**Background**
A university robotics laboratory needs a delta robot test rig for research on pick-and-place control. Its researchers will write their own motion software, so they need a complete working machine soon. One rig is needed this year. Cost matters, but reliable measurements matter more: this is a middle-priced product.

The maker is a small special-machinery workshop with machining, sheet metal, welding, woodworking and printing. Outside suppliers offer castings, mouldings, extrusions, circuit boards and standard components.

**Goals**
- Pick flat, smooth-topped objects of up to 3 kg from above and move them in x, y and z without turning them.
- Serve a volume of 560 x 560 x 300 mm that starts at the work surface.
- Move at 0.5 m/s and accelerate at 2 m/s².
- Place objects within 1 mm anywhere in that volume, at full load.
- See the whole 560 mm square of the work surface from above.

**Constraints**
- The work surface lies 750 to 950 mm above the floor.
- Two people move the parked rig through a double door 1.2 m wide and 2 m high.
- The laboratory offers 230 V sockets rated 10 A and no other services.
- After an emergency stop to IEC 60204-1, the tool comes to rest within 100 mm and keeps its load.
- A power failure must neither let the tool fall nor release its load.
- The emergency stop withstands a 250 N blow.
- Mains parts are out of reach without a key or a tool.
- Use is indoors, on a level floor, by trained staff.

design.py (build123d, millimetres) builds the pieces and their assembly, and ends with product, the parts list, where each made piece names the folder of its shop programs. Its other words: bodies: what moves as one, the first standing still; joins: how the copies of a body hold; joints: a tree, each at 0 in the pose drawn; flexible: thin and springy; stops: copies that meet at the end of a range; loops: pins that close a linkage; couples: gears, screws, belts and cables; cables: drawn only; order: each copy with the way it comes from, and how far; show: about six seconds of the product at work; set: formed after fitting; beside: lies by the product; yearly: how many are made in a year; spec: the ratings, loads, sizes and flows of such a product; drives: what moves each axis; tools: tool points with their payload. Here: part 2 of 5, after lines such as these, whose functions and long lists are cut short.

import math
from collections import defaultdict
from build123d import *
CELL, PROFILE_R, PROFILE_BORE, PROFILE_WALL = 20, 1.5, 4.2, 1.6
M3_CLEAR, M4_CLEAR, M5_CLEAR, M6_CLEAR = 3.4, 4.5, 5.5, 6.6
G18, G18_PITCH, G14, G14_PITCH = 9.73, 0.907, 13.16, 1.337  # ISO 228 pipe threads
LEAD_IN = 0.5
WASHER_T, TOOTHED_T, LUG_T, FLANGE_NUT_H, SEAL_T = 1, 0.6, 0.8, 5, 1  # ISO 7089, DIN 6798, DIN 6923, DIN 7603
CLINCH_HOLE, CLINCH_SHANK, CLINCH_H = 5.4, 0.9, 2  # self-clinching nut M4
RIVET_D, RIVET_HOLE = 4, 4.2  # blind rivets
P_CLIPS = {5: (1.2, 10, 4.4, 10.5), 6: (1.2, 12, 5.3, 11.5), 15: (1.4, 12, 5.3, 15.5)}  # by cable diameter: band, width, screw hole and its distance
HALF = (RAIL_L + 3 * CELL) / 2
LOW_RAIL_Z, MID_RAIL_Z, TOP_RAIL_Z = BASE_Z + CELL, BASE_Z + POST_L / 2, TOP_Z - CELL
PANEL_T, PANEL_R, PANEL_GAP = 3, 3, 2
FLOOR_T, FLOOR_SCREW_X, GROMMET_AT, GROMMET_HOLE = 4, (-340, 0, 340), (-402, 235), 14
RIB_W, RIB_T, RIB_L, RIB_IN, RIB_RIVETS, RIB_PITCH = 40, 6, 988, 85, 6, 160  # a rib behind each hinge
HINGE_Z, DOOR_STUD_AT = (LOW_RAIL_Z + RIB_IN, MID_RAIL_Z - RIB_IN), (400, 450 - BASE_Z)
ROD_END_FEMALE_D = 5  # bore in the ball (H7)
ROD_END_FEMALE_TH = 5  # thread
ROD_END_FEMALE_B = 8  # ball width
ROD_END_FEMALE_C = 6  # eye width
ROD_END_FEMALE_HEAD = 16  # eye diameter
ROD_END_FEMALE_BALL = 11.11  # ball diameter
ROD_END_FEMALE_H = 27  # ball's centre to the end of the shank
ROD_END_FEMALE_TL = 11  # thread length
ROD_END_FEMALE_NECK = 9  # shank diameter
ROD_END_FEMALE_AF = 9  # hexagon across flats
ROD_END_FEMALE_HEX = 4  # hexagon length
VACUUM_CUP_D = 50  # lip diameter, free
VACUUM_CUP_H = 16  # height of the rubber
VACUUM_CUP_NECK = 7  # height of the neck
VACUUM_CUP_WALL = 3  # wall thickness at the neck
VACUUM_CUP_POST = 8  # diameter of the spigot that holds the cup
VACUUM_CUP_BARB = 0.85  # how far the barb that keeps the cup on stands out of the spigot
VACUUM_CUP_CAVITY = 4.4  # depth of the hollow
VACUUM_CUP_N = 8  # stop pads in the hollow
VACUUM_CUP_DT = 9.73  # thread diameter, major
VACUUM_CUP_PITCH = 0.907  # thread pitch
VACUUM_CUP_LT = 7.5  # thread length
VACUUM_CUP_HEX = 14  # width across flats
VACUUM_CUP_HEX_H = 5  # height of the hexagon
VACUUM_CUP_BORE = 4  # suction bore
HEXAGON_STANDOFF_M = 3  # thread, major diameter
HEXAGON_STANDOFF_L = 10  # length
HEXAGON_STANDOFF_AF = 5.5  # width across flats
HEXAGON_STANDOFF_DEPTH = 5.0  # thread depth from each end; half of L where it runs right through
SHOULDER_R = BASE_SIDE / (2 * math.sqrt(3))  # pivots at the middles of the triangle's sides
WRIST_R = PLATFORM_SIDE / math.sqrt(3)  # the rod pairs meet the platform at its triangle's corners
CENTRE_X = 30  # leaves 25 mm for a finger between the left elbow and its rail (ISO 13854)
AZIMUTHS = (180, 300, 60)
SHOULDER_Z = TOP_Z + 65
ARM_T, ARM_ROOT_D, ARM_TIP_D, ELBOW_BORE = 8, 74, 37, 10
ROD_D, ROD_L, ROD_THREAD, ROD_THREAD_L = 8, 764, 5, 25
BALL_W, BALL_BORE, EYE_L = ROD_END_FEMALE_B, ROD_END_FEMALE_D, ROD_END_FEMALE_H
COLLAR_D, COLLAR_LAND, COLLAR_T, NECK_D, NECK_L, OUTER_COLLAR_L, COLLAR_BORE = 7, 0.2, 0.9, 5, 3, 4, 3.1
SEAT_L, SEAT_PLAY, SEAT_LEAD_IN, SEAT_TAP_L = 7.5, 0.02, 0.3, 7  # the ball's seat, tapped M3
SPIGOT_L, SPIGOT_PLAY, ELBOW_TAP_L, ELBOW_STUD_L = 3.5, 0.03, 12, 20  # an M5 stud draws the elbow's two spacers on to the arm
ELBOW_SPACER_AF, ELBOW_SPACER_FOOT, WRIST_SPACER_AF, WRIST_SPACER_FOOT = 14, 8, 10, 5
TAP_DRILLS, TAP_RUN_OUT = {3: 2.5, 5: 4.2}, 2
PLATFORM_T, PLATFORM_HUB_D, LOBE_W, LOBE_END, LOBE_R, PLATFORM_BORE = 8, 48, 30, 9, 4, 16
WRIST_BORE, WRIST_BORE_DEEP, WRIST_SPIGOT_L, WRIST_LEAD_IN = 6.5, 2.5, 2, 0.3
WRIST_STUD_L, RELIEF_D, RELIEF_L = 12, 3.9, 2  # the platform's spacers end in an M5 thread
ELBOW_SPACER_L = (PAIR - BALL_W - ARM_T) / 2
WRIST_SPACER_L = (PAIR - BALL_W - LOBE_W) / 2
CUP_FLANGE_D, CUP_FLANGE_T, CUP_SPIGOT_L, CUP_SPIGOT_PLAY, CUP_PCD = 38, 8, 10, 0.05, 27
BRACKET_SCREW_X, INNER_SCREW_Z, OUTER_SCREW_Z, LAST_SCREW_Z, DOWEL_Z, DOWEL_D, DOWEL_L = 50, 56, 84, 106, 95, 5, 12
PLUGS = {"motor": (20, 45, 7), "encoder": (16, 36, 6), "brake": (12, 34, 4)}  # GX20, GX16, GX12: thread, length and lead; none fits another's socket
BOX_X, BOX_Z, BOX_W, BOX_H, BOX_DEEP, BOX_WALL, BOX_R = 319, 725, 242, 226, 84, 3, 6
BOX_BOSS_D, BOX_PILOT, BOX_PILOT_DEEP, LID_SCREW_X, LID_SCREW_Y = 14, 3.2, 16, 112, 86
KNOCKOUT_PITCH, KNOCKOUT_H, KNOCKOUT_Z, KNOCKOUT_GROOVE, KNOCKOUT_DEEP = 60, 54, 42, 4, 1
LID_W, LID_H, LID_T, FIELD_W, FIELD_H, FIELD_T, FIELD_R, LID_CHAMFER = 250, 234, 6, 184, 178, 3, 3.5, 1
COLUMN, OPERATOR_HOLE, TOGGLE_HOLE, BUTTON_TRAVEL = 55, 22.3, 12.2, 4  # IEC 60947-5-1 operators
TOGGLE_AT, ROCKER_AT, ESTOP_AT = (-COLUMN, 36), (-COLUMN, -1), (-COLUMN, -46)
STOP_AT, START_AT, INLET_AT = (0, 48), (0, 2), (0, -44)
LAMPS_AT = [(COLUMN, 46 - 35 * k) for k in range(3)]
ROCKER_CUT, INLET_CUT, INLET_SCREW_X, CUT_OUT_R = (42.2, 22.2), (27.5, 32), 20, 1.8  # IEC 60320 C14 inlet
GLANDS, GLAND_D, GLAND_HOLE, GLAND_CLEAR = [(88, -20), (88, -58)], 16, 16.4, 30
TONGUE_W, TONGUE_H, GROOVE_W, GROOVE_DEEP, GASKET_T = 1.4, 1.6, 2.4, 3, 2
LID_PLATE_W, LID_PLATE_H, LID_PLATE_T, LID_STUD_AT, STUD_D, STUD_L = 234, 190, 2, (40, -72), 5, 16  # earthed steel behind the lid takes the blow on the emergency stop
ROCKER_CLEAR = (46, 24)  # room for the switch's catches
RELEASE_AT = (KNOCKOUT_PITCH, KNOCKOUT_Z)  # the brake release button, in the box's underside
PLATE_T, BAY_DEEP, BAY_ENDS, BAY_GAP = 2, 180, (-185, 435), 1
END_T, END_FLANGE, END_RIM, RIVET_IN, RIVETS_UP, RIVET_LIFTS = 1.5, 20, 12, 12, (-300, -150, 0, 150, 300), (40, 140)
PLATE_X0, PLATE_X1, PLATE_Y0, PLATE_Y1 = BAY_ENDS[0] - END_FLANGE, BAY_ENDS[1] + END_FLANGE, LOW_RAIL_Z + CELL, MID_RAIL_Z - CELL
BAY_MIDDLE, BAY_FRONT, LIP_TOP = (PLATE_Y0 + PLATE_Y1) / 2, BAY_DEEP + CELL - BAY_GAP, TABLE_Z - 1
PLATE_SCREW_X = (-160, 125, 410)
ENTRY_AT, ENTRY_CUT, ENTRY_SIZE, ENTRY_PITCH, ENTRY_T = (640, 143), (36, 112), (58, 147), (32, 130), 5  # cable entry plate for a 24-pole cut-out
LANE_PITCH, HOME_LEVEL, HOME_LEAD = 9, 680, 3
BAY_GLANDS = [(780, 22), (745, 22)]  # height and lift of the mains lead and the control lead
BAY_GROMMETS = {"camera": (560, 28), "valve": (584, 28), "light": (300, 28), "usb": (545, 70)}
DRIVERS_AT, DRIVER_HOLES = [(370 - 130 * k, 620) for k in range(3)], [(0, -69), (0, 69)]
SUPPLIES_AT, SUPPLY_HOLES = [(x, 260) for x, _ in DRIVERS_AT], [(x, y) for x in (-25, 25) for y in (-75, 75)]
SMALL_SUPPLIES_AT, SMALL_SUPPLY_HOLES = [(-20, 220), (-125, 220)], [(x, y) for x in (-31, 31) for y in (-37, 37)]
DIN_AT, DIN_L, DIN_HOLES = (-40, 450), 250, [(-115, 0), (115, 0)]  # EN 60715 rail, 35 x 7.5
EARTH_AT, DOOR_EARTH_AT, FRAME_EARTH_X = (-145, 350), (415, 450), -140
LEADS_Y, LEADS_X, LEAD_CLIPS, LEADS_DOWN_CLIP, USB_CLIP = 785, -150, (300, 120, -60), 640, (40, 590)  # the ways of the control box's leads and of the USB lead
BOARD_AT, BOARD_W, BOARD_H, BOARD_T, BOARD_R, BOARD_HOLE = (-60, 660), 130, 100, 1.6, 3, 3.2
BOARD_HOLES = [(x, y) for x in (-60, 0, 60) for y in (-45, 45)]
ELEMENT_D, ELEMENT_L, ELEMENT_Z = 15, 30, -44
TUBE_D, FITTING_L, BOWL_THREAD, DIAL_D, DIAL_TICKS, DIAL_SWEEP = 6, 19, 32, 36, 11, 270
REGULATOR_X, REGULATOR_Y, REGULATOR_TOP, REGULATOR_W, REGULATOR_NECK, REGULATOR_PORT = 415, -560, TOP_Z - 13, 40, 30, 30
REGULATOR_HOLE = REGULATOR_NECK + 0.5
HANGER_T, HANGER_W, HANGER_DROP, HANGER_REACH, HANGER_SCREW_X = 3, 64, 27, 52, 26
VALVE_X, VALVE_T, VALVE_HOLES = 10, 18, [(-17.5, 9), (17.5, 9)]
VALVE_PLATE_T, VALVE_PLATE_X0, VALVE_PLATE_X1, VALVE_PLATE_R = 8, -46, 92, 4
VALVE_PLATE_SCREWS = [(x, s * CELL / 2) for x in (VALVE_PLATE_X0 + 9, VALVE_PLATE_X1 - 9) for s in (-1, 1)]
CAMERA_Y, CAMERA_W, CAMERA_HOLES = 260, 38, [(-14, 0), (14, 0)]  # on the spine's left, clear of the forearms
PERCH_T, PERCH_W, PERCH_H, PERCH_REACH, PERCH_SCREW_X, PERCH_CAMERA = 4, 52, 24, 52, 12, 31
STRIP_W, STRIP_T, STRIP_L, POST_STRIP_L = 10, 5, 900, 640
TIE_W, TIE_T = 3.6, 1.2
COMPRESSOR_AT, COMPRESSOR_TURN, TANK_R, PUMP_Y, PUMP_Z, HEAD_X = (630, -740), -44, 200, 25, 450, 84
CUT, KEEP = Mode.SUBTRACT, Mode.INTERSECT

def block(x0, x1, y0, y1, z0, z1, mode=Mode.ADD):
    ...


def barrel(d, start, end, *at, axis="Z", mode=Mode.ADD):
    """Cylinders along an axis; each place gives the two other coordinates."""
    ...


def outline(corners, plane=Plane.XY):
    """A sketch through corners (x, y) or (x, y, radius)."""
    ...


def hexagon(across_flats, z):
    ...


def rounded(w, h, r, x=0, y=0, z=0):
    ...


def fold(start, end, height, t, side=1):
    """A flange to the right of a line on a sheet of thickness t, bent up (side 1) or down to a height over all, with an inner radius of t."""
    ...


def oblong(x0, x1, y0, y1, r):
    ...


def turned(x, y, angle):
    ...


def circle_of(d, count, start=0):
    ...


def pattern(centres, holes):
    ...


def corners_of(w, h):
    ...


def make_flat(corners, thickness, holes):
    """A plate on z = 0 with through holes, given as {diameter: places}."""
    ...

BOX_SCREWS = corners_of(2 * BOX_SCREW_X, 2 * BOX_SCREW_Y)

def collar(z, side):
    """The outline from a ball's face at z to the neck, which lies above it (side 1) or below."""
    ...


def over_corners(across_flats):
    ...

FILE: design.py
def blind_tap(d, z, deep, side):
    """A tapped hole from the face at z, upward (side 1) or downward, with its run-out and the drill's point."""
    r, drilled = TAP_DRILLS[d] / 2, deep + TAP_RUN_OUT
    revolve(outline([(x, z + side * h) for x, h in ((0, 0), (d / 2, 0), (d / 2, deep), (r, deep), (r, drilled), (0, drilled + 0.6 * r))], Plane.XZ), Axis.Z, mode=CUT)


def make_spacer(root, across_flats, foot, length):
    """Turned from hexagon bar: the root under z = 0, the foot, a cone, neck and collar, and beyond the length the ball's seat."""
    rim, seat, neck, tip = over_corners(across_flats) / 2, (BALL_BORE - SEAT_PLAY) / 2, length - COLLAR_T - NECK_L, length + SEAT_L
    with BuildPart() as spacer:
        revolve(outline([(0, root[0][1]), *root, (rim + 1, 0), (rim + 1, foot), (rim, foot), (COLLAR_D / 2, neck), (NECK_D / 2, neck), *reversed(collar(length, -1)),
                         (seat, length), (seat, tip - SEAT_LEAD_IN), (seat - SEAT_LEAD_IN, tip), (0, tip)], Plane.XZ), Axis.Z)
        extrude(hexagon(across_flats, 0), tip, both=True, mode=KEEP)
        blind_tap(3, tip, SEAT_TAP_L, -1)
    return spacer.part


def make_elbow_spacer():
    spigot = (ELBOW_BORE - SPIGOT_PLAY) / 2
    with BuildPart() as spacer:
        add(make_spacer([(spigot - LEAD_IN, -SPIGOT_L), (spigot, LEAD_IN - SPIGOT_L), (spigot, 0)], ELBOW_SPACER_AF, ELBOW_SPACER_FOOT, ELBOW_SPACER_L))
        blind_tap(5, -SPIGOT_L, ELBOW_TAP_L, 1)
    return spacer.part


def make_platform_spacer():
    spigot, c, z = (WRIST_BORE - SPIGOT_PLAY) / 2, WRIST_LEAD_IN, -WRIST_SPIGOT_L
    root = [(2.5 - LEAD_IN, -WRIST_STUD_L), (2.5, LEAD_IN - WRIST_STUD_L), (2.5, z - RELIEF_L), (RELIEF_D / 2, z - RELIEF_L), (RELIEF_D / 2, z), (spigot - c, z), (spigot, z + c), (spigot, 0)]
    return make_spacer(root, WRIST_SPACER_AF, WRIST_SPACER_FOOT, WRIST_SPACER_L)


def make_ball_collar():
    with BuildPart() as piece:
        revolve(outline([(COLLAR_BORE / 2, 0), *collar(0, 1), (NECK_D / 2, OUTER_COLLAR_L), (COLLAR_BORE / 2, OUTER_COLLAR_L)], Plane.XZ), Axis.Z)
    return piece.part


def make_forearm_rod():
    t, c = ROD_THREAD / 2, LEAD_IN
    end = [(t - c, 0), (t, c), (t, ROD_THREAD_L), (ROD_D / 2, ROD_THREAD_L)]
    with BuildPart() as rod:
        revolve(outline([(0, 0), *end, *[(r, ROD_L - z) for r, z in reversed(end)], (0, ROD_L)], Plane.XZ), Axis.Z)
    return rod.part


def make_rod_end_female_body():
    with BuildPart() as body:
        with Locations(Location((0, 0, 0), (90, 0, 0))):
            Cylinder(ROD_END_FEMALE_HEAD / 2, ROD_END_FEMALE_C)
        fillet(body.edges().filter_by(GeomType.CIRCLE), ROD_END_FEMALE_C * 0.15)
        with Locations((0, 0, -ROD_END_FEMALE_H)):
            Cylinder(ROD_END_FEMALE_NECK / 2, ROD_END_FEMALE_H - ROD_END_FEMALE_BALL / 4 - ROD_END_FEMALE_HEAD / 4, align=(Align.CENTER, Align.CENTER, Align.MIN))
        with BuildSketch(Plane.XY.offset(-ROD_END_FEMALE_H)):
            RegularPolygon(ROD_END_FEMALE_AF / 2, 6, major_radius=False)
        extrude(amount=ROD_END_FEMALE_HEX)
        with Locations((0, 0, -ROD_END_FEMALE_H)):
            Cylinder(ROD_END_FEMALE_TH / 2, ROD_END_FEMALE_TL, align=(Align.CENTER, Align.CENTER, Align.MIN), mode=Mode.SUBTRACT)  # tapped
        with Locations(Location((0, ROD_END_FEMALE_C / 2, 0), (90, 0, 0)), Location((0, -ROD_END_FEMALE_C / 2, 0), (90, 0, 0))):
            Cylinder(ROD_END_FEMALE_BALL * 0.35 + ROD_END_FEMALE_HEAD * 0.15, ROD_END_FEMALE_C * 0.1, mode=Mode.SUBTRACT)  # the race lies a little below the eye's faces
        Sphere(ROD_END_FEMALE_BALL / 2 + 0.03, mode=Mode.SUBTRACT)
    return body.part


def make_rod_end_female_ball():
    with BuildPart() as ball:
        Sphere(ROD_END_FEMALE_BALL / 2)
        Box(ROD_END_FEMALE_BALL, ROD_END_FEMALE_B, ROD_END_FEMALE_BALL, mode=Mode.INTERSECT)
        with Locations(Location((0, 0, 0), (90, 0, 0))):
            Cylinder(ROD_END_FEMALE_D / 2, ROD_END_FEMALE_B, mode=Mode.SUBTRACT)
    return ball.part


LOBE_ROOT = math.sqrt(PLATFORM_HUB_D ** 2 - LOBE_W ** 2) / 2
PLATFORM_OUTLINE = [(*turned(x, y, a), LOBE_R if x > LOBE_ROOT else 2 * LOBE_R) for a in AZIMUTHS for x, y in (
    (LOBE_ROOT, -LOBE_W / 2), (WRIST_R + LOBE_END, -LOBE_W / 2), (WRIST_R + LOBE_END, LOBE_W / 2), (LOBE_ROOT, LOBE_W / 2))]
CUP_HOLES = circle_of(CUP_PCD, 3, AZIMUTHS[0])


def make_platform():
    with BuildPart() as platform:
        add(make_flat(PLATFORM_OUTLINE, PLATFORM_T, {M4_CLEAR: CUP_HOLES}))
        with Locations(Rot(180, 0, 0)):
            CounterSinkHole(PLATFORM_BORE / 2, PLATFORM_BORE / 2 + LEAD_IN, counter_sink_angle=90)
        for azimuth in AZIMUTHS:
            with Locations(Rot(0, 0, azimuth)):
                barrel(5, -LOBE_W / 2, LOBE_W / 2, (WRIST_R, PLATFORM_T / 2), axis="Y", mode=CUT)
                with Locations(*[Location((WRIST_R, s * LOBE_W / 2, PLATFORM_T / 2), (s * 90, 0, 0)) for s in (-1, 1)]):  # seats for the spacers' spigots
                    barrel(WRIST_BORE, 0, WRIST_BORE_DEEP, mode=CUT)
                    with Locations((0, 0, WRIST_BORE_DEEP)):
                        Cone(WRIST_BORE / 2, 0, 0.3 * WRIST_BORE, align=(Align.CENTER, Align.CENTER, Align.MIN), mode=CUT)
    return platform.part


def make_cup_flange():
    r, c = (PLATFORM_BORE - CUP_SPIGOT_PLAY) / 2, LEAD_IN
    with BuildPart() as flange:
        revolve(outline([(G18 / 2, -CUP_FLANGE_T), (CUP_FLANGE_D / 2 - c, -CUP_FLANGE_T), (CUP_FLANGE_D / 2, c - CUP_FLANGE_T), (CUP_FLANGE_D / 2, 0), (r, 0),
                         (r, CUP_SPIGOT_L - c), (r - c, CUP_SPIGOT_L), (G18 / 2, CUP_SPIGOT_L)], Plane.XZ), Axis.Z)  # tapped G1/8 right through
        barrel(4, -CUP_FLANGE_T, 0, *CUP_HOLES, mode=CUT)
    return flange.part


def make_vacuum_cup_fitting():
    up, down = (Align.CENTER, Align.CENTER, Align.MIN), (Align.CENTER, Align.CENTER, Align.MAX)
    with BuildPart() as fitting:
        with BuildSketch():
            RegularPolygon(VACUUM_CUP_HEX / 2, 6, major_radius=False)
        extrude(amount=-VACUUM_CUP_HEX_H)
        Cylinder(VACUUM_CUP_DT / 2, VACUUM_CUP_LT, align=up)
        chamfer(fitting.faces().sort_by(Axis.Z)[-1].edges(), VACUUM_CUP_PITCH * 0.6)
        Cylinder(VACUUM_CUP_POST / 2, VACUUM_CUP_HEX_H + VACUUM_CUP_NECK, align=down)  # the spigot in the cup's neck
        with Locations((0, 0, -VACUUM_CUP_HEX_H - 0.5 * VACUUM_CUP_NECK)):  # barb that keeps the cup on
            Cone(VACUUM_CUP_POST / 2, VACUUM_CUP_POST / 2 + VACUUM_CUP_BARB, 0.4 * VACUUM_CUP_NECK, align=down)
        Cylinder(VACUUM_CUP_BORE / 2, 100, mode=Mode.SUBTRACT)
    return fitting.part


def make_vacuum_cup_cup():
    top, low, b = -VACUUM_CUP_HEX_H, -VACUUM_CUP_HEX_H - VACUUM_CUP_H, VACUUM_CUP_POST / 2
    roof, lip = low + VACUUM_CUP_CAVITY, max(0.4, VACUUM_CUP_WALL / 4)
    with BuildPart() as cup:
        with BuildSketch(Plane.XZ):
            with BuildLine():
                Polyline((b, top), (b + VACUUM_CUP_WALL, top), (b + VACUUM_CUP_WALL, top - VACUUM_CUP_NECK * 0.8), (VACUUM_CUP_D * 0.36 + 0.5, roof + VACUUM_CUP_WALL * 0.7), (VACUUM_CUP_D / 2, low + lip), (VACUUM_CUP_D / 2, low), (VACUUM_CUP_D * 0.33, roof), (b, roof), close=True)
            make_face()
        revolve(axis=Axis.Z)
        with Locations((0, 0, top - 0.5 * VACUUM_CUP_NECK)):  # snaps over the spigot's barb
            Cone(b, b + VACUUM_CUP_BARB, 0.4 * VACUUM_CUP_NECK, align=(Align.CENTER, Align.CENTER, Align.MAX), mode=Mode.SUBTRACT)
        if VACUUM_CUP_N:  # pads that keep the sheet from being drawn in
            with Locations((0, 0, roof - VACUUM_CUP_CAVITY * 0.2)), PolarLocations(VACUUM_CUP_D * 0.25, VACUUM_CUP_N):
                Box(VACUUM_CUP_D * 0.14, VACUUM_CUP_D * 0.04, VACUUM_CUP_CAVITY * 0.6)
    return cup.part


# ---------------------------------------------------------------- air, camera and light

def make_push_in_fitting(thread, across_flats):
    with BuildPart() as fitting:
        revolve(outline([(2.25, -6), (thread / 2 - LEAD_IN, -6), (thread / 2, LEAD_IN - 6), (thread / 2, 0), (5.9, 0), (5.9, 16.5), (4, 16.5), (4, 17.5), (5, 17.5),
                         (5, FITTING_L), (3.1, FITTING_L), (3.1, 2), (2.25, 2)], Plane.XZ), Axis.Z)
        extrude(hexagon(across_flats, 0), 5)
        barrel(4.5, 0, 5, mode=CUT)
        barrel(6.2, 2, 5, mode=CUT)
    return fitting.part


def make_regulator_bracket():
    """The origin lies on the rail's face, level with the underside of the shelf."""
    with BuildPart() as bracket:
        extrude(outline([(0, -HANGER_DROP), (0, HANGER_T, 2 * HANGER_T), (-HANGER_REACH, HANGER_T), (-HANGER_REACH, 0), (-HANGER_T, 0, HANGER_T), (-HANGER_T, -HANGER_DROP)], Plane.YZ), HANGER_W / 2, both=True)
        extrude(outline(HANGER_PLAN, Plane.XY.offset(-HANGER_DROP)), HANGER_DROP + HANGER_T, dir=(0, 0, 1), mode=KEEP)
        barrel(REGULATOR_HOLE, 0, HANGER_T, (0, REGULATOR_Y + HALF), mode=CUT)
        barrel(M5_CLEAR, -HANGER_T, 0, *HANGER_HOLES, axis="Y", mode=CUT)
    return bracket.part


HANGER_PLAN = [(HANGER_W / 2, 0), (-HANGER_W / 2, 0), (-HANGER_W / 2, -10), (-REGULATOR_W / 2, -HANGER_REACH, 8), (REGULATOR_W / 2, -HANGER_REACH, 8), (HANGER_W / 2, -10)]
HANGER_HOLES = [(s * HANGER_SCREW_X, TOP_RAIL_Z - CELL / 2 - REGULATOR_TOP) for s in (-1, 1)]


def make_regulator():
    w = REGULATOR_W / 2
    with BuildPart() as body:
        extrude(rounded(REGULATOR_W, REGULATOR_W, 5), -52)
        barrel(BOWL_THREAD, -52, ELEMENT_Z, mode=CUT)
        barrel(6, ELEMENT_Z, ELEMENT_Z + 6, mode=CUT)
        barrel(REGULATOR_NECK, 0, 9)
        barrel(26, 9, 33)
        chamfer(body.faces().sort_by(Axis.Z)[-1].edges(), 1.5)
        with Locations((0, 0, 22)), PolarLocations(13.5, 10):
            Box(3, 2.5, 22, mode=CUT)  # grips of the knob
        barrel(12, -w - 6, -w, (0, -REGULATOR_PORT), axis="Y")
        barrel(42, -w - 26, -w - 6, (0, -REGULATOR_PORT), axis="Y")  # gauge case
        barrel(DIAL_D, -w - 26, -w - 23, (0, -REGULATOR_PORT), axis="Y", mode=CUT)
        barrel(4.5, -w, w, (0, -REGULATOR_PORT), axis="X", mode=CUT)
        for start in (-w, w - 8):
            barrel(G14, start, start + 8, (0, -REGULATOR_PORT), axis="X", mode=CUT)
    return body.part


def make_regulator_nut():
    with BuildPart() as nut:
        extrude(hexagon(36, 0), 6)
        Hole(REGULATOR_NECK / 2)
    return nut.part


def make_filter_bowl():
    with BuildPart() as bowl:
        revolve(outline([(14, 7), (BOWL_THREAD / 2, 7), (BOWL_THREAD / 2, 0), (17, 0), (17, -55, 8), (4, -55), (4, -63), (0, -63), (0, -53), (14, -53, 6)], Plane.XZ), Axis.Z)
    return bowl.part


def make_filter_element():
    with BuildPart() as element:
        barrel(ELEMENT_D, -ELEMENT_L, 0)
        barrel(6, 0, 5)
    return element.part


def make_dial():
    with BuildPart() as dial:
        barrel(DIAL_D, 0, 2)
        barrel(5, 2, 2.8)
        block(-0.7, 0.7, 0, 14, 2, 2.8)
        with Locations((0, 0, 2)), PolarLocations(DIAL_D / 2 - 2.2, DIAL_TICKS, 90 - DIAL_SWEEP / 2, DIAL_SWEEP, endpoint=True):
            Box(3, 0.6, 0.8, mode=CUT)
    return dial.part


VALVE_PLATE_OUTLINE = oblong(VALVE_PLATE_X0, VALVE_PLATE_X1, -CELL, CELL, VALVE_PLATE_R)


def make_valve_plate():
    return make_flat(VALVE_PLATE_OUTLINE, VALVE_PLATE_T, {M5_CLEAR: VALVE_PLATE_SCREWS, 3: VALVE_HOLES})


def make_valve_body():
    with BuildPart() as body:
        block(-27, 22, -13.5, 13.5, 0, VALVE_T)
        barrel(3.3, 0, VALVE_T, *VALVE_HOLES, mode=CUT)
        barrel(G18, 5.5, 13.5, (0, VALVE_T / 2), axis="Y", mode=CUT)
        barrel(G18, -13.5, -5.5, (-8, VALVE_T / 2), (8, VALVE_T / 2), axis="Y", mode=CUT)
        barrel(4.5, -6, 3, (-8, VALVE_T / 2), axis="Y", mode=CUT)
        barrel(4.5, -3, 6, (0, VALVE_T / 2), axis="Y", mode=CUT)
        barrel(4, -10, 2, (0, VALVE_T / 2), axis="X", mode=CUT)
    return body.part


def make_valve_coil():
    with BuildPart() as coil:
        block(22, 34, -13, 13, 0.3, VALVE_T - 0.3)
        block(34, 60, -13.5, 38, 0.3, VALVE_T - 0.3)
        barrel(13, 60, 68, (27, VALVE_T / 2), axis="X")
        barrel(12, 60, 64, (0, VALVE_T / 2), axis="X")
        barrel(6, 62, 68, (27, VALVE_T / 2), axis="X", mode=CUT)
    return coil.part


def make_silencer():
    with BuildPart() as silencer:
        extrude(hexagon(12, 0), 4)
        barrel(G18, -6, 7)
    return silencer.part


EJECTOR_PORT, EJECTOR_SWIVEL, VACUUM_SWITCH = (22, 22), 40, (-24, -7, -5, 5, 12, 34)


def make_ejector():
    with BuildPart() as ejector:
        barrel(G18, -6, 0)
        extrude(hexagon(14, 0), 8)
        barrel(16, 8, 36)
        barrel(17, 36, 56)  # silencer
        block(*VACUUM_SWITCH)
        barrel(13, 0, EJECTOR_PORT[0], (0, EJECTOR_PORT[1]), axis="X")
        barrel(6.2, 6, EJECTOR_PORT[0], (0, EJECTOR_PORT[1]), axis="X", mode=CUT)
        barrel(3, 0, 6, (0, EJECTOR_PORT[1]), axis="X", mode=CUT)
        barrel(3, -6, 56, mode=CUT)
    return ejector.part


def make_camera_bracket():
    """The origin is the lower edge of the face that lies on the spine."""
    w = PERCH_W / 2
    with BuildPart() as perch:
        block(-w, w, 0, PERCH_REACH, 0, PERCH_T)
        fillet(perch.edges().filter_by(Axis.Z).group_by(Axis.Y)[-1], 4)
        block(-w, w, 0, PERCH_T, 0, PERCH_H)
        for x in (-w, w - 3):
            extrude(outline([(PERCH_T, PERCH_T), (PERCH_H, PERCH_T), (PERCH_T, PERCH_H)], Plane.YZ.offset(x)), 3, dir=(1, 0, 0))
        barrel(M5_CLEAR, 0, PERCH_T, (-PERCH_SCREW_X, PERCH_H - CELL / 2), (PERCH_SCREW_X, PERCH_H - CELL / 2), axis="Y", mode=CUT)
        barrel(M3_CLEAR, 0, PERCH_T, *pattern([(0, PERCH_CAMERA)], CAMERA_HOLES), mode=CUT)
    return perch.part


def make_camera():
    with BuildPart() as camera:
        extrude(rounded(CAMERA_W, CAMERA_W, 3), -12)
        barrel(15, -26, -12)
        barrel(9, -26, -25, mode=CUT)
        barrel(3, -6, 0, *CAMERA_HOLES, mode=CUT)
    return camera.part


def make_led_strip(length):
    with BuildPart() as strip:
        extrude(outline([(-STRIP_W / 2, 0), (STRIP_W / 2, 0), (STRIP_W / 2, STRIP_T, 2), (-STRIP_W / 2, STRIP_T, 2)]), length)
    return strip.part


def make_tie(bundle):
    """A cable tie drawn round a bundle's outline, with its head on the first side."""
    (x, y), (_, y1) = bundle[:2]
    with BuildPart() as tie:
        with BuildSketch():
            add(outline(bundle))
            offset(amount=TIE_T)
            with Locations((x - 2.3, (y + y1) / 2)):
                Rectangle(4.6, 5)
            add(outline(bundle), mode=CUT)
        extrude(amount=TIE_W / 2, both=True)
    return tie.part


TIES = {
    "Strip tie": [(-10, 20), (-10, -20), (-5, -25), (5, -25), (10, -20), (10, 20)],
    "Rail loom tie": [(-10, 20), (-10, -20), (-5, -25), (5, -25), (35, -6), (35, 14), (10, 20)],
    "Post loom tie": [(-10, 20), (-10, -20), (10, -20), (28.5, 0.5), (28.5, 25), (10, 25)],
    "Rear rail tie": [(-10, 20), (-10, -20), (-5, -25), (19.5, -25), (19.5, -19.5), (10, 20)],
    "Rear post tie": [(-10, 20), (-10, -20), (10, -20), (19.5, 14), (19.5, 20)],
    "Hose tie": [(-20, 10), (-20, -10), (-13, -16.5), (-7, -16.5), (20, -10), (20, 10)],
    "Motor tie": [(-47.4, 1), (-47.4, -7), (-43, -35), (-35, -43), (35, -43), (43, -35), (43, 35), (35, 43), (-35, 43), (-43, 35)],
}


def make_p_clip(d):
    """The cable runs along y; the screw goes through both legs, at +x."""
    band, width, hole, reach = P_CLIPS[d]
    with BuildPart() as clip:
        barrel(d + 2 * band, -width / 2, width / 2, (0, d / 2 + band), axis="Y")
        extrude(outline([(0, -width / 2), (reach + width / 2, -width / 2, 0.4 * width), (reach + width / 2, width / 2, 0.4 * width), (0, width / 2)]), 2 * band, dir=(0, 0, 1))
        barrel(d, -width / 2, width / 2, (0, d / 2 + band), axis="Y", mode=CUT)
        barrel(hole, 0, 2 * band, (reach, 0), mode=CUT)
    return clip.part


def make_rod_tie():
    with BuildPart() as tie:
        with BuildSketch():
            with Locations((ROD_D / 2 - 0.5, 0)):
                SlotOverall(ROD_D + TUBE_D + 1 + 2 * TIE_T, ROD_D + 2 * TIE_T)
            with Locations((-ROD_D / 2 - 2.3, 0)):
                Rectangle(4.6, 5)
            with Locations((ROD_D / 2 - 0.5, 0)):
                SlotOverall(ROD_D + TUBE_D + 1, ROD_D, mode=CUT)
        extrude(amount=TIE_W / 2, both=True)
    return tie.part


# ---------------------------------------------------------------- control box; operators stand on the panel's front, at z = 0

LID_SCREWS = corners_of(2 * LID_SCREW_X, 2 * LID_SCREW_Y)


def wall_band(width, z):
    """A band along the middle of the box's wall."""
    with BuildSketch(Plane.XY.offset(z)) as band:
        for grow, mode in ((width - BOX_WALL, Mode.ADD), (-width - BOX_WALL, CUT)):
            RectangleRounded(BOX_W + grow, BOX_H + grow, BOX_R + grow / 2, mode=mode)
    return band.sketch


def make_control_box():
    with BuildPart() as box:
        extrude(rounded(BOX_W, BOX_H, BOX_R), BOX_DEEP)
        extrude(rounded(BOX_W - 2 * BOX_WALL, BOX_H - 2 * BOX_WALL, BOX_R - BOX_WALL, z=BOX_WALL), BOX_DEEP, mode=CUT)
        extrude(wall_band(TONGUE_W, BOX_DEEP), TONGUE_H)
        barrel(BOX_BOSS_D, BOX_WALL, BOX_DEEP - LID_PLATE_T, *LID_SCREWS)
        barrel(BOX_PILOT, BOX_DEEP - BOX_PILOT_DEEP, BOX_DEEP, *LID_SCREWS, mode=CUT)
        barrel(M5_CLEAR, 0, BOX_WALL, *BOX_SCREWS, mode=CUT)
        barrel(GLAND_HOLE, 0, BOX_WALL, *GLANDS, mode=CUT)
        barrel(OPERATOR_HOLE, -BOX_H / 2, BOX_WALL - BOX_H / 2, RELEASE_AT, axis="Y", mode=CUT)
        for side in (-1, 1):  # three knock-out fields in the top and in the bottom
            with BuildSketch(Plane.XZ.offset(side * BOX_H / 2)):
                with Locations((0, KNOCKOUT_Z)):
                    Rectangle(3 * KNOCKOUT_PITCH + KNOCKOUT_GROOVE, KNOCKOUT_H)
                    with GridLocations(KNOCKOUT_PITCH, 0, 3, 1):
                        Rectangle(KNOCKOUT_PITCH - KNOCKOUT_GROOVE, KNOCKOUT_H - 2 * KNOCKOUT_GROOVE, mode=CUT)
            extrude(amount=-side * KNOCKOUT_DEEP, taper=45, mode=CUT)
    return box.part


INLET_SCREWS = pattern([INLET_AT], [(-INLET_SCREW_X, 0), (INLET_SCREW_X, 0)])
LID_HOLES = {M4_CLEAR: LID_SCREWS, OPERATOR_HOLE: [ESTOP_AT, STOP_AT, START_AT, *LAMPS_AT], TOGGLE_HOLE: [TOGGLE_AT], M3_CLEAR: INLET_SCREWS}
LID_PLATE_CUTS = [(ROCKER_AT, ROCKER_CLEAR), (INLET_AT, INLET_CUT)]


def make_box_lid():
    with BuildPart() as lid:
        extrude(rounded(LID_W, LID_H, BOX_R), LID_T)
        chamfer(lid.faces().sort_by(Axis.Z)[-1].edges(), LID_CHAMFER)
        extrude(rounded(FIELD_W, FIELD_H, FIELD_R, z=FIELD_T), LID_T, mode=CUT)
        extrude(wall_band(GROOVE_W, 0), GROOVE_DEEP, mode=CUT)
        for d, places in LID_HOLES.items():
            barrel(d, 0, LID_T, *places, mode=CUT)
        for at, size in ((ROCKER_AT, ROCKER_CUT), (INLET_AT, INLET_CUT)):
            extrude(rounded(*size, CUT_OUT_R, *at), LID_T, mode=CUT)
    return lid.part


def make_box_gasket():
    with BuildPart() as gasket:
        extrude(wall_band(GROOVE_W, GROOVE_DEEP - GASKET_T), GASKET_T)
    return gasket.part


def make_lid_plate():
    with BuildPart() as plate:
        add(make_flat(oblong(-LID_PLATE_W / 2, LID_PLATE_W / 2, -LID_PLATE_H / 2, LID_PLATE_H / 2, BOX_R), LID_PLATE_T, LID_HOLES | {STUD_D: [LID_STUD_AT]}))
        for at, size in LID_PLATE_CUTS:
            extrude(rounded(*size, CUT_OUT_R, *at), LID_PLATE_T, mode=CUT)
    return plate.part


def make_earth_stud():
    with BuildPart() as stud:
        barrel(STUD_D, 0, STUD_L)
        chamfer(stud.faces().sort_by(Axis.Z)[-1].edges(), 0.6)
    return stud.part

def make_bezel():
    with BuildPart() as bezel:
        revolve(outline([(0, -14), (11, -14), (11, 0), (14.7, 0), (14.7, 9), (13, 11), (11.3, 11), (11.3, 4.8 - BUTTON_TRAVEL), (0, 4.8 - BUTTON_TRAVEL)], Plane.XZ), Axis.Z)
    return bezel.part


def make_button_cap():
    with BuildPart() as cap:
        barrel(22.4, 5, 11.5)
        fillet(cap.faces().sort_by(Axis.Z)[-1].edges(), 1)
    return cap.part


def make_mushroom():
    with BuildPart() as head:
        revolve(outline([(0, 5), (11.2, 5), (11.2, 19), (20, 21), (20, 33, 5), (0, 37)], Plane.XZ), Axis.Z)
    return head.part


def make_contact_block():
    """Fixing ring and contacts; the origin is the face that bears on the panel's back."""
    with BuildPart() as contacts:
        barrel(29, -14, 0)
        block(-14, 14, -16, 16, -44, -14)
        barrel(22, -14, 0, mode=CUT)
    return contacts.part


def make_lamp_lens():
    with BuildPart() as lens:
        revolve(outline([(0, 4), (13.5, 4), (13, 12, 3), (0, 13)], Plane.XZ), Axis.Z)
    return lens.part


def make_lamp_body():
    with BuildPart() as body:
        revolve(outline([(0, -42), (9.5, -42), (9.5, -27), (11, -27), (11, 0), (14.5, 0), (14.5, 4), (0, 4)], Plane.XZ), Axis.Z)
    return body.part


def make_toggle_switch():
    """The origin is the case's top, behind the panel."""
    with BuildPart() as switch:
        block(-14.5, 14.5, -8.7, 8.7, -20, 0)
        barrel(12, 0, 11)
        with Locations(Location((0, 0, 8), (-9, 0, 0))):
            Cone(2, 2.6, 19, align=(Align.CENTER, Align.CENTER, Align.MIN))
        for x in (-9.5, 0):
            block(x - 0.4, x + 0.4, -3.1, 3.1, -28, -20)
    return switch.part


def make_thin_nut(thread, across_flats, height):
    with BuildPart() as nut:
        extrude(hexagon(across_flats, 0), height)
        Hole(thread / 2)
    return nut.part


def make_main_switch():
    w, h = (size / 2 - 0.1 for size in ROCKER_CUT)
    with BuildPart() as switch:
        extrude(rounded(46, 26, 1.5), 2.2)
        extrude(rounded(2 * w, 2 * h, CUT_OUT_R), -20)
        extrude(outline([(-17, 2.2), (17, 2.2), (17, 8), (0, 5), (-17, 3.5)], Plane.XZ), 9, both=True)
        for s in (-1, 1):
            extrude(outline([(s * w, -FIELD_T), (s * (w + 0.6), -FIELD_T), (s * w, -FIELD_T - 8)], Plane.XZ), 4, both=True)
            block(s * (w - 2) - 0.8, s * (w - 2) + 0.8, -h, h, -17, -0.5, CUT)  # the catches spring in
        for x, y in corners_of(20, 11):
            block(x - 0.4, x + 0.4, y - 3.1, y + 3.1, -29, -20)
    return switch.part


def make_mains_inlet():
    with BuildPart() as inlet:
        extrude(outline([(27, 0, 4), (14, 21, 3), (-14, 21, 3), (-27, 0, 4), (-14, -21, 3), (14, -21, 3)]), 3)
        extrude(rounded(INLET_CUT[0] - 0.3, INLET_CUT[1] - 0.3, CUT_OUT_R), -24)
        extrude(rounded(24, 16, 2, y=5, z=-15), 18, mode=CUT)
        barrel(M3_CLEAR, 0, 3, (-INLET_SCREW_X, 0), (INLET_SCREW_X, 0), mode=CUT)
        for x in (-7, 0, 7):
            block(x - 0.4, x + 0.4, 2.6, 7.4, -32, -24)
    return inlet.part


def make_appliance_plug():
    with BuildPart() as plug:
        extrude(rounded(24.06, 16.06, 2, z=-15), 18)  # grips in the inlet
        loft([rounded(32, 24, 5, z=3), rounded(28, 22, 7, z=28), rounded(12, 12, 5, z=44)], ruled=True)
        barrel(7.2, 36, 44, mode=CUT)
    return plug.part


def make_mains_plug():
    with BuildPart() as plug:
        revolve(outline([(0, 0), (18.5, 0), (18.5, 20), (7, 45), (3.6, 45), (3.6, 37), (0, 37)], Plane.XZ), Axis.Z)
        barrel(4.8, -19, 0, (-9.5, 0), (9.5, 0))
    return plug.part


def make_usb_plug():
    with BuildPart() as plug:
        extrude(rounded(16, 8, 2.5), 34)
        block(-6, 6, -2.25, 2.25, -12, 0)
        barrel(5.1, 28, 34, mode=CUT)
    return plug.part


def make_gland():
    with BuildPart() as gland:
        barrel(GLAND_D, -10, 0)
        extrude(hexagon(19, 0), 5)
        barrel(19, 5, 22)
        fillet(gland.faces().sort_by(Axis.Z)[-1].edges(), 3)
        Hole(4.2)
    return gland.part


# ---------------------------------------------------------------- electrics in the cabinet

LEAD_CLIP_HOLES = [(x, LEADS_Y - P_CLIPS[15][3]) for x in LEAD_CLIPS] + [(LEADS_X - P_CLIPS[15][3], LEADS_DOWN_CLIP)]
USB_CLIP_HOLE = (USB_CLIP[0] - P_CLIPS[5][3], USB_CLIP[1])
RIVET_X = (BAY_ENDS[0] - RIVET_IN, BAY_ENDS[1] + RIVET_IN)
PLATE_CLEAR = {RIVET_HOLE: [(x, BAY_MIDDLE + y) for x in RIVET_X for y in RIVETS_UP], M5_CLEAR: LEAD_CLIP_HOLES + [EARTH_AT, DOOR_EARTH_AT],
               M4_CLEAR: pattern(SUPPLIES_AT, SUPPLY_HOLES), M3_CLEAR: pattern(SMALL_SUPPLIES_AT, SMALL_SUPPLY_HOLES) + pattern([BOARD_AT], BOARD_HOLES)}
PLATE_NUTS = pattern(DRIVERS_AT, DRIVER_HOLES) + pattern([DIN_AT], DIN_HOLES) + [USB_CLIP_HOLE]


LEG_RIVETS = [(x, PLATE_T + lift) for x in RIVET_X for lift in RIVET_LIFTS]
SILL_SCREWS, LIP_SCREWS = [(x, BAY_DEEP + CELL / 2) for x in PLATE_SCREW_X], [(x, MID_RAIL_Z + CELL / 2) for x in PLATE_SCREW_X]


def make_electrics_plate():
    """Back, bottom and top of the bay: the bottom lies on the low rail, and the top's lip against the middle rail."""
    t, low, high = PLATE_T, PLATE_Y0, PLATE_Y1
    section = [(low, BAY_FRONT), (low, 0, 2 * t), (high, 0, 2 * t), (high, BAY_DEEP - t, t), (LIP_TOP, BAY_DEEP - t), (LIP_TOP, BAY_DEEP),
               (high - t, BAY_DEEP, 2 * t), (high - t, t, t), (low + t, t, t), (low + t, BAY_FRONT)]
    with BuildPart() as plate:
        extrude(outline(section, Plane.YZ.offset(PLATE_X0)), PLATE_X1 - PLATE_X0, dir=(1, 0, 0))
        for d, places in (PLATE_CLEAR | {CLINCH_HOLE: PLATE_NUTS}).items():
            barrel(d, 0, t, *places, mode=CUT)
        barrel(RIVET_HOLE, low, high, *LEG_RIVETS, axis="Y", mode=CUT)
        barrel(M6_CLEAR, low, low + t, *SILL_SCREWS, axis="Y", mode=CUT)
        barrel(M6_CLEAR, BAY_DEEP - t, BAY_DEEP, *LIP_SCREWS, mode=CUT)
    return plate.part


def in_end(side, level, lift):
    """A place on the front (side 1) or rear end wall; there x is the lift, and y runs from the bay's middle."""
    return lift, side * (BAY_MIDDLE - level)


END_DEEP, END_HALF, END_BEND = BAY_FRONT - PLATE_T, (PLATE_Y1 - PLATE_Y0) / 2 - PLATE_T, 2 * END_T
RIB_Y, RIB_ROOM, RIB_LIFT = HINGE_Z[1] - BAY_MIDDLE, RIB_W / 2 + PANEL_GAP, END_DEEP + BAY_GAP - RIB_T - PANEL_GAP  # notches for the door's ribs
END_EDGE = [(END_DEEP - END_BEND, RIB_Y - RIB_ROOM), (RIB_LIFT, RIB_Y - RIB_ROOM), (RIB_LIFT, RIB_Y + RIB_ROOM), (END_DEEP, RIB_Y + RIB_ROOM), (END_DEEP, END_HALF - END_BEND), (END_BEND, END_HALF - END_BEND)]
END_OUTLINE = END_EDGE + [(x, -y) for x, y in reversed(END_EDGE)]
END_FOLDS = [((END_DEEP - END_BEND, RIB_ROOM - RIB_Y), END_EDGE[0], END_RIM), ((END_BEND, END_HALF - END_BEND - 1), (END_BEND, 1 + END_BEND - END_HALF), END_FLANGE)]
END_FOLDS += [(*[(x, s * (END_HALF - END_BEND)) for x in (END_DEEP, END_BEND + 1)[::s]], END_FLANGE) for s in (-1, 1)]
ENTRY_MIDDLE = in_end(1, *ENTRY_AT)
ENTRY_SCREWS = pattern([ENTRY_MIDDLE], corners_of(*ENTRY_PITCH))
FRONT_END_HOLES = {M5_CLEAR: ENTRY_SCREWS, GLAND_HOLE: [in_end(1, *at) for at in BAY_GLANDS]}
REAR_END_HOLES = {GROMMET_HOLE: [in_end(-1, *at) for at in BAY_GROMMETS.values()]}


def make_end_wall(holes):
    with BuildPart() as wall:
        add(make_flat(END_OUTLINE, END_T, holes))
        for flange in END_FOLDS:
            fold(*flange, END_T)
        barrel(RIVET_HOLE, 0, END_T, *[(y, RIVET_IN) for y in RIVETS_UP], axis="X", mode=CUT)
        barrel(RIVET_HOLE, -END_HALF, END_HALF, *[(x, RIVET_IN) for x in RIVET_LIFTS], axis="Y", mode=CUT)
    return wall.part


def make_front_end_wall():
    with BuildPart() as wall:
        add(make_end_wall(FRONT_END_HOLES))
        extrude(rounded(*ENTRY_CUT, CUT_OUT_R, *ENTRY_MIDDLE), END_T, mode=CUT)
    return wall.part


def make_rear_end_wall():
    return make_end_wall(REAR_END_HOLES)


def make_controller_board():
    return make_flat(oblong(-BOARD_W / 2, BOARD_W / 2, -BOARD_H / 2, BOARD_H / 2, BOARD_R), BOARD_T, {BOARD_HOLE: BOARD_HOLES})


DRIVER_TOP, DRIVER_PLUGS = 108, {"signal": 48, "brake": 26, "encoder": 4, "motor": -21, "supply": -47}
LEAD_LEVELS = {kind: DRIVERS_AT[0][1] + DRIVER_PLUGS[kind] for kind in PLUGS} | {"home": HOME_LEVEL}
LEAD_DS = {kind: d for kind, (*_, d) in PLUGS.items()} | {"home": HOME_LEAD}
LANE_LIFTS = [ENTRY_AT[1] + k * LANE_PITCH for k in (1, 0, -1)]


def make_entry_plate():
    """It lies on the front end wall, and has that wall's origin; each lead of the drives pierces a membrane."""
    with BuildPart() as plate:
        extrude(rounded(*ENTRY_SIZE, 6, *ENTRY_MIDDLE), ENTRY_T)
        barrel(M5_CLEAR, 0, ENTRY_T, *ENTRY_SCREWS, mode=CUT)
        for kind, level in LEAD_LEVELS.items():
            barrel(LEAD_DS[kind] + 0.1, 0, ENTRY_T, *[in_end(1, level, lift) for lift in LANE_LIFTS], mode=CUT)
    return plate.part


def make_driver():
    with BuildPart() as driver:
        block(-26, 26, -75, 75, 0, 3)
        block(-26, 26, -62, 62, 3, 97)
        for k in range(7):  # heat sink
            block(-26, -14, -62, 62, 9 + 12 * k, 17 + 12 * k, CUT)
        for y in DRIVER_PLUGS.values():
            block(-6, 6, y - 10, y + 10, 97, DRIVER_TOP)
        barrel(M4_CLEAR, 0, 3, *DRIVER_HOLES, mode=CUT)
    return driver.part


def make_supply(w, length, holes, thread, deep, terminals):
    """An enclosed supply, with its terminals at +y under their cover."""
    with BuildPart() as supply:
        block(-w / 2, w / 2, -length / 2, length / 2, 0, 30)
        block(-w / 2 + 1, w / 2 - 1, length / 2 - 17, length / 2, 8, 30, CUT)
        block(-terminals * 4.75, terminals * 4.75, length / 2 - 15, length / 2 - 2, 8, 20)
        with Locations((0, length / 2 - 8, 20)), GridLocations(9.5, 0, terminals, 1):
            Box(7.5, 9, 4, mode=CUT)
        block(-terminals * 4.75 - 1.5, terminals * 4.75 + 1.5, length / 2 - 17, length / 2, 22, 23.5)
        with Locations((0, length / 2 - 8.5, 15)), GridLocations(terminals * 9.5 + 1.5, 0, 2, 1):
            Box(1.5, 17, 14)  # the cover's ends
        with Locations((0, -10, 30)), GridLocations(9, 0, 7, 1):
            Box(4, length / 2, 2, mode=CUT)  # vents
        barrel(thread, 0, deep, *holes, mode=CUT)
    return supply.part


def make_din_rail():
    side = [(13.5, 0), (13.5, 6.5), (17.5, 6.5), (17.5, 7.5), (12.5, 7.5), (12.5, 1)]
    with BuildPart() as rail:
        extrude(outline(side + [(-y, z) for y, z in reversed(side)], Plane.YZ), DIN_L / 2, both=True)
        barrel(M4_CLEAR, 0, 1, *DIN_HOLES, mode=CUT)
    return rail.part


def make_rail_device(w, h, deep, poles):
    """A device that clips on the mounting rail, with a row of terminals at each end."""
    with BuildPart() as device:
        block(-w / 2, w / 2, -h / 2, h / 2, 4, deep * 0.65)
        block(-w / 2, w / 2, -h / 4, h / 4, deep * 0.65, deep)
        block(-w / 2, w / 2, -17.5, 17.5, 6.5, 7.5, CUT)
        block(-w / 2, w / 2, -16.8, 16.8, 4, 6.5, CUT)
        with Locations((0, 0, deep * 0.65)), GridLocations(w / poles, h * 0.75, poles, 2):
            Cylinder(2.5, 8, mode=CUT)
    return device.part


def make_hexagon_standoff_standoff():
    up = (Align.CENTER, Align.CENTER, Align.MIN)
    with BuildPart() as standoff:
        Cylinder(0.59 * HEXAGON_STANDOFF_AF, HEXAGON_STANDOFF_L, align=up)
        chamfer(standoff.edges().filter_by(GeomType.CIRCLE), 0.08 * HEXAGON_STANDOFF_AF)  # turned ends, which cut the hexagon's corners
        with BuildSketch():
            RegularPolygon(HEXAGON_STANDOFF_AF / 2, 6, major_radius=False, rotation=30)
        extrude(amount=HEXAGON_STANDOFF_L, mode=Mode.INTERSECT)
        with Locations((0, 0, 0), (0, 0, HEXAGON_STANDOFF_L - HEXAGON_STANDOFF_DEPTH)):
            Cylinder(HEXAGON_STANDOFF_M / 2, HEXAGON_STANDOFF_DEPTH, align=up, mode=Mode.SUBTRACT)  # threads, at their major diameter
    return standoff.part


def make_ring_terminal():
    with BuildPart() as terminal:
        barrel(9.5, 0, LUG_T)
        block(0, 9, -2, 2, 0, LUG_T)
        barrel(5, 7.5, 18, (0, 2.5), axis="X")
        barrel(5.3, 0, LUG_T, mode=CUT)
    return terminal.part


# ---------------------------------------------------------------- compressor: one bought unit, about the floor under its tank

SADDLE_Z, GAUGES, MANIFOLD_Y, OUTLET_X, OUTLET_Z = 378, [(-40, 404), (118, 452)], -118, 216, 565
SADDLE_T, MANIFOLD_Z, HEAD_Z, LINK_Y, OUTLET_PIPE_Z, COUPLING_X = 6, 372, 611, 22, 452, 234
TANK_PORTS = [(-40, MANIFOLD_Y), (72, MANIFOLD_Y)]
PUMP_STUDS = pattern([(0, PUMP_Y)], corners_of(2 * HEAD_X, 50))
HANDLE_SCREWS = [(-111, 104), (121, 104)]
SWITCH_AT, KNOB_AT, LEVER_AT = (-44, MANIFOLD_Y, 420), (116, MANIFOLD_Y, 474), (175, MANIFOLD_Y, 472)


def make_compressor_tank():
    with BuildPart() as tank:
        for wall, mode in ((0, Mode.ADD), (3, CUT)):
            with BuildSketch(Plane.XZ):
                with Locations((0, 100), (0, 240)):
                    Ellipse(TANK_R - wall, 80 - wall)
                with Locations((0, 170)):
                    Rectangle(2 * (TANK_R - wall), 140)
                split(bisect_by=Plane.YZ)
            revolve(axis=Axis.Z, mode=mode)
        for z in (103, 237):  # weld seams
            revolve(outline([(TANK_R - 1, z - 4), (TANK_R + 1.5, z - 2), (TANK_R + 1.5, z + 2), (TANK_R - 1, z + 4)], Plane.XZ), Axis.Z)
        barrel(32, 0, 58, *circle_of(310, 3, -90))
        barrel(26, 293, MANIFOLD_Z, *TANK_PORTS)
        side = [(178, 268), (140, SADDLE_Z), (-140, SADDLE_Z), (-178, 268), (-171, 268), (-135, SADDLE_Z - SADDLE_T), (135, SADDLE_Z - SADDLE_T), (171, 268)]
        extrude(outline(side, Plane.XZ.offset(60)), 130, dir=(0, 1, 0))
        block(-135, 135, 70, 118, SADDLE_Z - SADDLE_T, SADDLE_Z)
        barrel(G14, MANIFOLD_Z - 10, MANIFOLD_Z, *TANK_PORTS, mode=CUT)
        for d, places in ((8, PUMP_STUDS), (6, HANDLE_SCREWS)):
            barrel(d, SADDLE_Z - SADDLE_T, SADDLE_Z, *places, mode=CUT)
    return tank.part


def make_compressor_pump():
    axis = (PUMP_Y, PUMP_Z)
    with BuildPart() as pump:
        barrel(122, -36, 36, axis, axis="X")
        with Locations(Location((0, *axis), (0, 90, 0))), PolarLocations(63, 30):
            Box(8, 5, 72)  # ribs of the motor
        for s in (-1, 1):
            x = s * HEAD_X
            barrel(134, x - 48, x + 48, axis, axis="X")
            block(x - 30, x + 30, PUMP_Y - 40, PUMP_Y + 40, SADDLE_Z, PUMP_Z - 40)
            extrude(rounded(84, 112, 12, x, PUMP_Y, PUMP_Z + 20), 84)
            extrude(rounded(100, 136, 12, x, PUMP_Y, 554), 40)
            extrude(rounded(104, 140, 12, x, PUMP_Y, 594), 6)
            extrude(rounded(94, 122, 14, x, PUMP_Y, 600), 22)
            with Locations((x, PUMP_Y, 626)), GridLocations(0, 11, 1, 9):
                Box(80, 4, 8)  # fins of the head
            with Locations((x, PUMP_Y - 56, 540)), GridLocations(14, 0, 4, 1):
                Box(8, 16, 20, mode=CUT)
            barrel(20, PUMP_Y - 66, PUMP_Y - 60, (x, HEAD_Z), axis="Y")  # boss of the spare port
            barrel(11, PUMP_Y - 66, PUMP_Y - 52, (x, HEAD_Z), axis="Y", mode=CUT)
            head_screws = pattern([(x, PUMP_Y)], corners_of(78, 131) + corners_of(36, 131))
            barrel(7.5, 600, 605, *head_screws)
            barrel(4, 602, 605, *head_screws, mode=CUT)
            block(s * 78 - 2, s * 78 + 2, PUMP_Y - 70, PUMP_Y - 53, PUMP_Z + 24, PUMP_Z + 56, CUT)  # slot in the crankcase
            with Locations(Location((s * 54, *axis), (0, 90, 0))), PolarLocations(67, 3, 244, 27):
                Box(6, 4, 20, mode=CUT)  # louvres
            ears = pattern([axis], circle_of(150, 4, 45))
            barrel(20, *sorted((s * 36, s * 48)), *ears, axis="X")
            with BuildSketch(Plane.YZ.offset(s * 48)):  # nuts of the tie rods
                with Locations(*ears):
                    RegularPolygon(5, 6, major_radius=False)
            extrude(amount=s * 6)
            barrel(120, x + s * 46 - 2, x + s * 46 + 2, axis, axis="X", mode=CUT)
        barrel(15, 41 - HEAD_X, HEAD_X - 41, (PUMP_Y - LINK_Y, HEAD_Z), (PUMP_Y + LINK_Y, HEAD_Z), axis="X", mode=CUT)
        barrel(G14, -HEAD_X - 47, -HEAD_X - 39, (PUMP_Y, HEAD_Z), axis="X", mode=CUT)
        barrel(8, SADDLE_Z - SADDLE_T, SADDLE_Z, *PUMP_STUDS)
    return pump.part


def make_compressor_link():
    with BuildPart() as tube:
        barrel(15, 41 - HEAD_X, HEAD_X - 41, axis="X")
    return tube.part


def make_fan_guard():
    with BuildPart() as guard:
        barrel(128, 0, 12)
        fillet(guard.faces().sort_by(Axis.Z)[-1].edges(), 5)
        barrel(120, -4, 0)
        for r in (20, 32, 44):
            revolve(outline([(r, 6), (r + 7, 6), (r + 7, 12), (r, 12)], Plane.XZ), Axis.Z, mode=CUT)
        with Locations((0, 0, 9)), PolarLocations(36, 6):
            Box(36, 4, 6)  # spokes
    return guard.part


def make_intake_filter():
    with BuildPart() as intake:
        barrel(62, 14, 62)
        fillet(intake.edges().filter_by(GeomType.CIRCLE), 8)
        revolve(outline([(29.5, 37), (31, 37), (31, 39), (29.5, 39)], Plane.XZ), Axis.Z, mode=CUT)  # seam of its cap
        barrel(18, 0, 14)
        barrel(G14, -7, 0)
    return intake.part


def make_compressor_handle():
    with BuildPart() as handle:
        extrude(outline([(-120, 0), (-120, 222, 30), (130, 222, 30), (130, 0), (112, 0), (112, 204, 12), (-102, 204, 12), (-102, 0)], Plane.XZ.offset(-118)), 36, dir=(0, 1, 0))
        for x, y in HANDLE_SCREWS:
            block(x - 9, x + 9, y - 14, 154, 0, 10)
        barrel(M6_CLEAR, 0, 10, *HANDLE_SCREWS, mode=CUT)
    return handle.part


def make_compressor_pipework():
    y, z = MANIFOLD_Y, OUTLET_PIPE_Z
    with BuildPart() as pipes:
        block(-58, -22, y - 18, y + 18, MANIFOLD_Z, SWITCH_AT[2])
        barrel(12, -22, 60, (y, 390), axis="X")
        barrel(40, MANIFOLD_Z, 470, TANK_PORTS[1])
        block(88, 140, y - 18, y + 18, 432, KNOB_AT[2])
        barrel(20, 140, COUPLING_X, (y, z), axis="X")
        barrel(G14, COUPLING_X, COUPLING_X + 8, (y, z), axis="X")
        barrel(26, 160, 190, (y, z), axis="X")
        for x in (146, 194):  # unions
            with BuildSketch(Plane.YZ.offset(x)):
                with Locations((y, z)):
                    RegularPolygon(12, 6, major_radius=False)
            extrude(amount=9)
        barrel(22, z, OUTLET_Z, (OUTLET_X, y))
        barrel(10, z, LEVER_AT[2], LEVER_AT[:2])
        barrel(12, 440, 486, (92, y + 20))  # safety valve
        barrel(G14, MANIFOLD_Z - 9, MANIFOLD_Z, *TANK_PORTS)
        for d, (x, _, seat) in ((G14, SWITCH_AT), (10, KNOB_AT), (6, LEVER_AT)):
            barrel(d, seat, seat + 6, (x, y))
        barrel(6.2, OUTLET_Z - 17, OUTLET_Z, (OUTLET_X, y), mode=CUT)
        barrel(12, y - 30, y - 18, *GAUGES, axis="Y")
        barrel(G18, y - 36, y - 30, *GAUGES, axis="Y")
    return pipes.part


def make_air_coupling():
    with BuildPart() as coupling:
        extrude(hexagon(21, 0), 10)
        revolve(outline([(0, 10), (9, 10), (9, 16), (12, 16), (12, 34), (10, 36), (10, 40), (0, 40)], Plane.XZ), Axis.Z)
        barrel(G14, 0, 9, mode=CUT)
        barrel(12, 24, 40, mode=CUT)
    return coupling.part


def make_pressure_switch():
    with BuildPart() as switch:
        extrude(rounded(88, 58, 12), 62)
        fillet(switch.faces().sort_by(Axis.Z)[-1].edges(), 8)
        barrel(18, 48, 62, (6, 2), mode=CUT)  # well of the cover's screw
        extrude(rounded(10, 18, 2, -26, 0, 62), 6)  # on-off button
        block(-12, 6, -29, -26, 0, 50, CUT)
        barrel(G14, 0, 8, mode=CUT)
    return switch.part


def make_compressor_knob():
    with BuildPart() as knob:
        Cone(20, 16, 48, align=(Align.CENTER, Align.CENTER, Align.MIN))
        fillet(knob.faces().sort_by(Axis.Z)[-1].edges(), 3)
        barrel(10, 0, 8, mode=CUT)
    return knob.part


def make_gauge_case():
    with BuildPart() as case:
        barrel(48, 0, 26)
        barrel(DIAL_D, 23, 26, mode=CUT)
        barrel(G18, 0, 8, mode=CUT)
    return case.part


def make_valve_lever():
    with BuildPart() as lever:
        extrude(rounded(46, 12, 4, 4), 6)
        Hole(3)
    return lever.part


# ---------------------------------------------------------------- standard fasteners

CAP_HEADS = {3: (5.5, 2.5), 4: (7, 3), 5: (8.5, 4), 6: (10, 5)}  # ISO 4762: head, key
BUTTON_HEADS = {4: (7.6, 2.2, 2.5), 5: (9.5, 2.75, 3)}  # ISO 7380: head, height, key


def make_cap_screw(d, length):
    head, key = CAP_HEADS[d]
    with BuildPart() as screw:
        revolve(outline([(0, -length), (d * 0.39, -length), (d / 2, d * 0.11 - length), (d / 2, 0), (head / 2, 0), (head / 2, d * 0.9), (head / 2 - d * 0.08, d), (0, d)], Plane.XZ), Axis.Z)
        extrude(hexagon(key, d * 0.45), d, mode=CUT)
    return screw.part


def make_button_screw(d, length):
    head, high, key = BUTTON_HEADS[d]
    with BuildPart() as screw:
        revolve(outline([(0, -length), (d * 0.39, -length), (d / 2, d * 0.11 - length), (d / 2, 0), (head / 2, 0), (head / 2, high * 0.15), (head * 0.42, high * 0.55), (head * 0.22, high), (0, high)], Plane.XZ), Axis.Z)
        extrude(hexagon(key, high * 0.4), high, mode=CUT)
    return screw.part


def make_tapping_screw(d, length):
    with BuildPart() as screw:
        revolve(outline([(0, -length), (d * 0.1, -length), (d / 2, d * 0.8 - length), (d / 2, 0), (d * 0.95, 0), (d * 0.95, d * 0.48), (d * 0.62, d * 0.83), (0, d * 0.83)], Plane.XZ), Axis.Z)
        with Locations((0, 0, d * 0.83)), PolarLocations(0, 2, angular_range=180):
            Box(d, d * 0.2, d * 0.8, mode=CUT)
    return screw.part


def make_set_screw(d, length):
    with BuildPart() as screw:
        revolve(outline([(0, -length), (d * 0.38, -length), (d / 2, d * 0.12 - length), (d / 2, 0), (0, 0)], Plane.XZ), Axis.Z)
        extrude(hexagon(d / 2, -d * 0.6), d, mode=CUT)
    return screw.part


def make_blind_rivet(grip):
    """As set, with the broken mandrel in it."""
    r = RIVET_D / 2
    with BuildPart() as rivet:
        revolve(outline([(0, 0.5), (1.2, 0.5), (1.2, 1.7), (2.7, 1.4), (4.2, 0.6), (4.2, 0), (r, 0), (r, -grip), (2.6, -grip), (2.9, -grip - 1.6), (2.2, -grip - 4), (1.8, -grip - 4), (1.3, -grip - 5.6), (0, -grip - 5.6)], Plane.XZ), Axis.Z)
    return rivet.part


def make_lock_nut():
    with BuildPart() as nut:
        extrude(hexagon(8, 0), 4.7)
        barrel(7.5, 4.7, 6.2)
        Hole(2.5)
    return nut.part


def make_flange_nut():
    with BuildPart() as nut:
        revolve(outline([(0, 0), (5.9, 0), (5.9, 1), (4, 1.8), (0, 1.8)], Plane.XZ), Axis.Z)
        extrude(hexagon(8, 0), FLANGE_NUT_H)
        Hole(2.5)
    return nut.part


def make_clinch_nut():
    with BuildPart() as nut:
        barrel(7.9, 0, CLINCH_H)
        barrel(CLINCH_HOLE, -CLINCH_SHANK, 0)
        Hole(2)
    return nut.part


def make_dowel():
    with BuildPart() as pin:
        barrel(DOWEL_D, 0, DOWEL_L)
        chamfer(pin.edges().filter_by(GeomType.CIRCLE), LEAD_IN)
    return pin.part


# ---------------------------------------------------------------- kinematics

def outward(azimuth):
    return Vector(*turned(1, 0, azimuth))


def shoulder(azimuth):
    """X outward, Y up, Z along the axis toward the motor."""
    return Plane(Vector(CENTRE_X, 0, SHOULDER_Z) + outward(azimuth) * SHOULDER_R, outward(azimuth), outward(azimuth - 90)).location
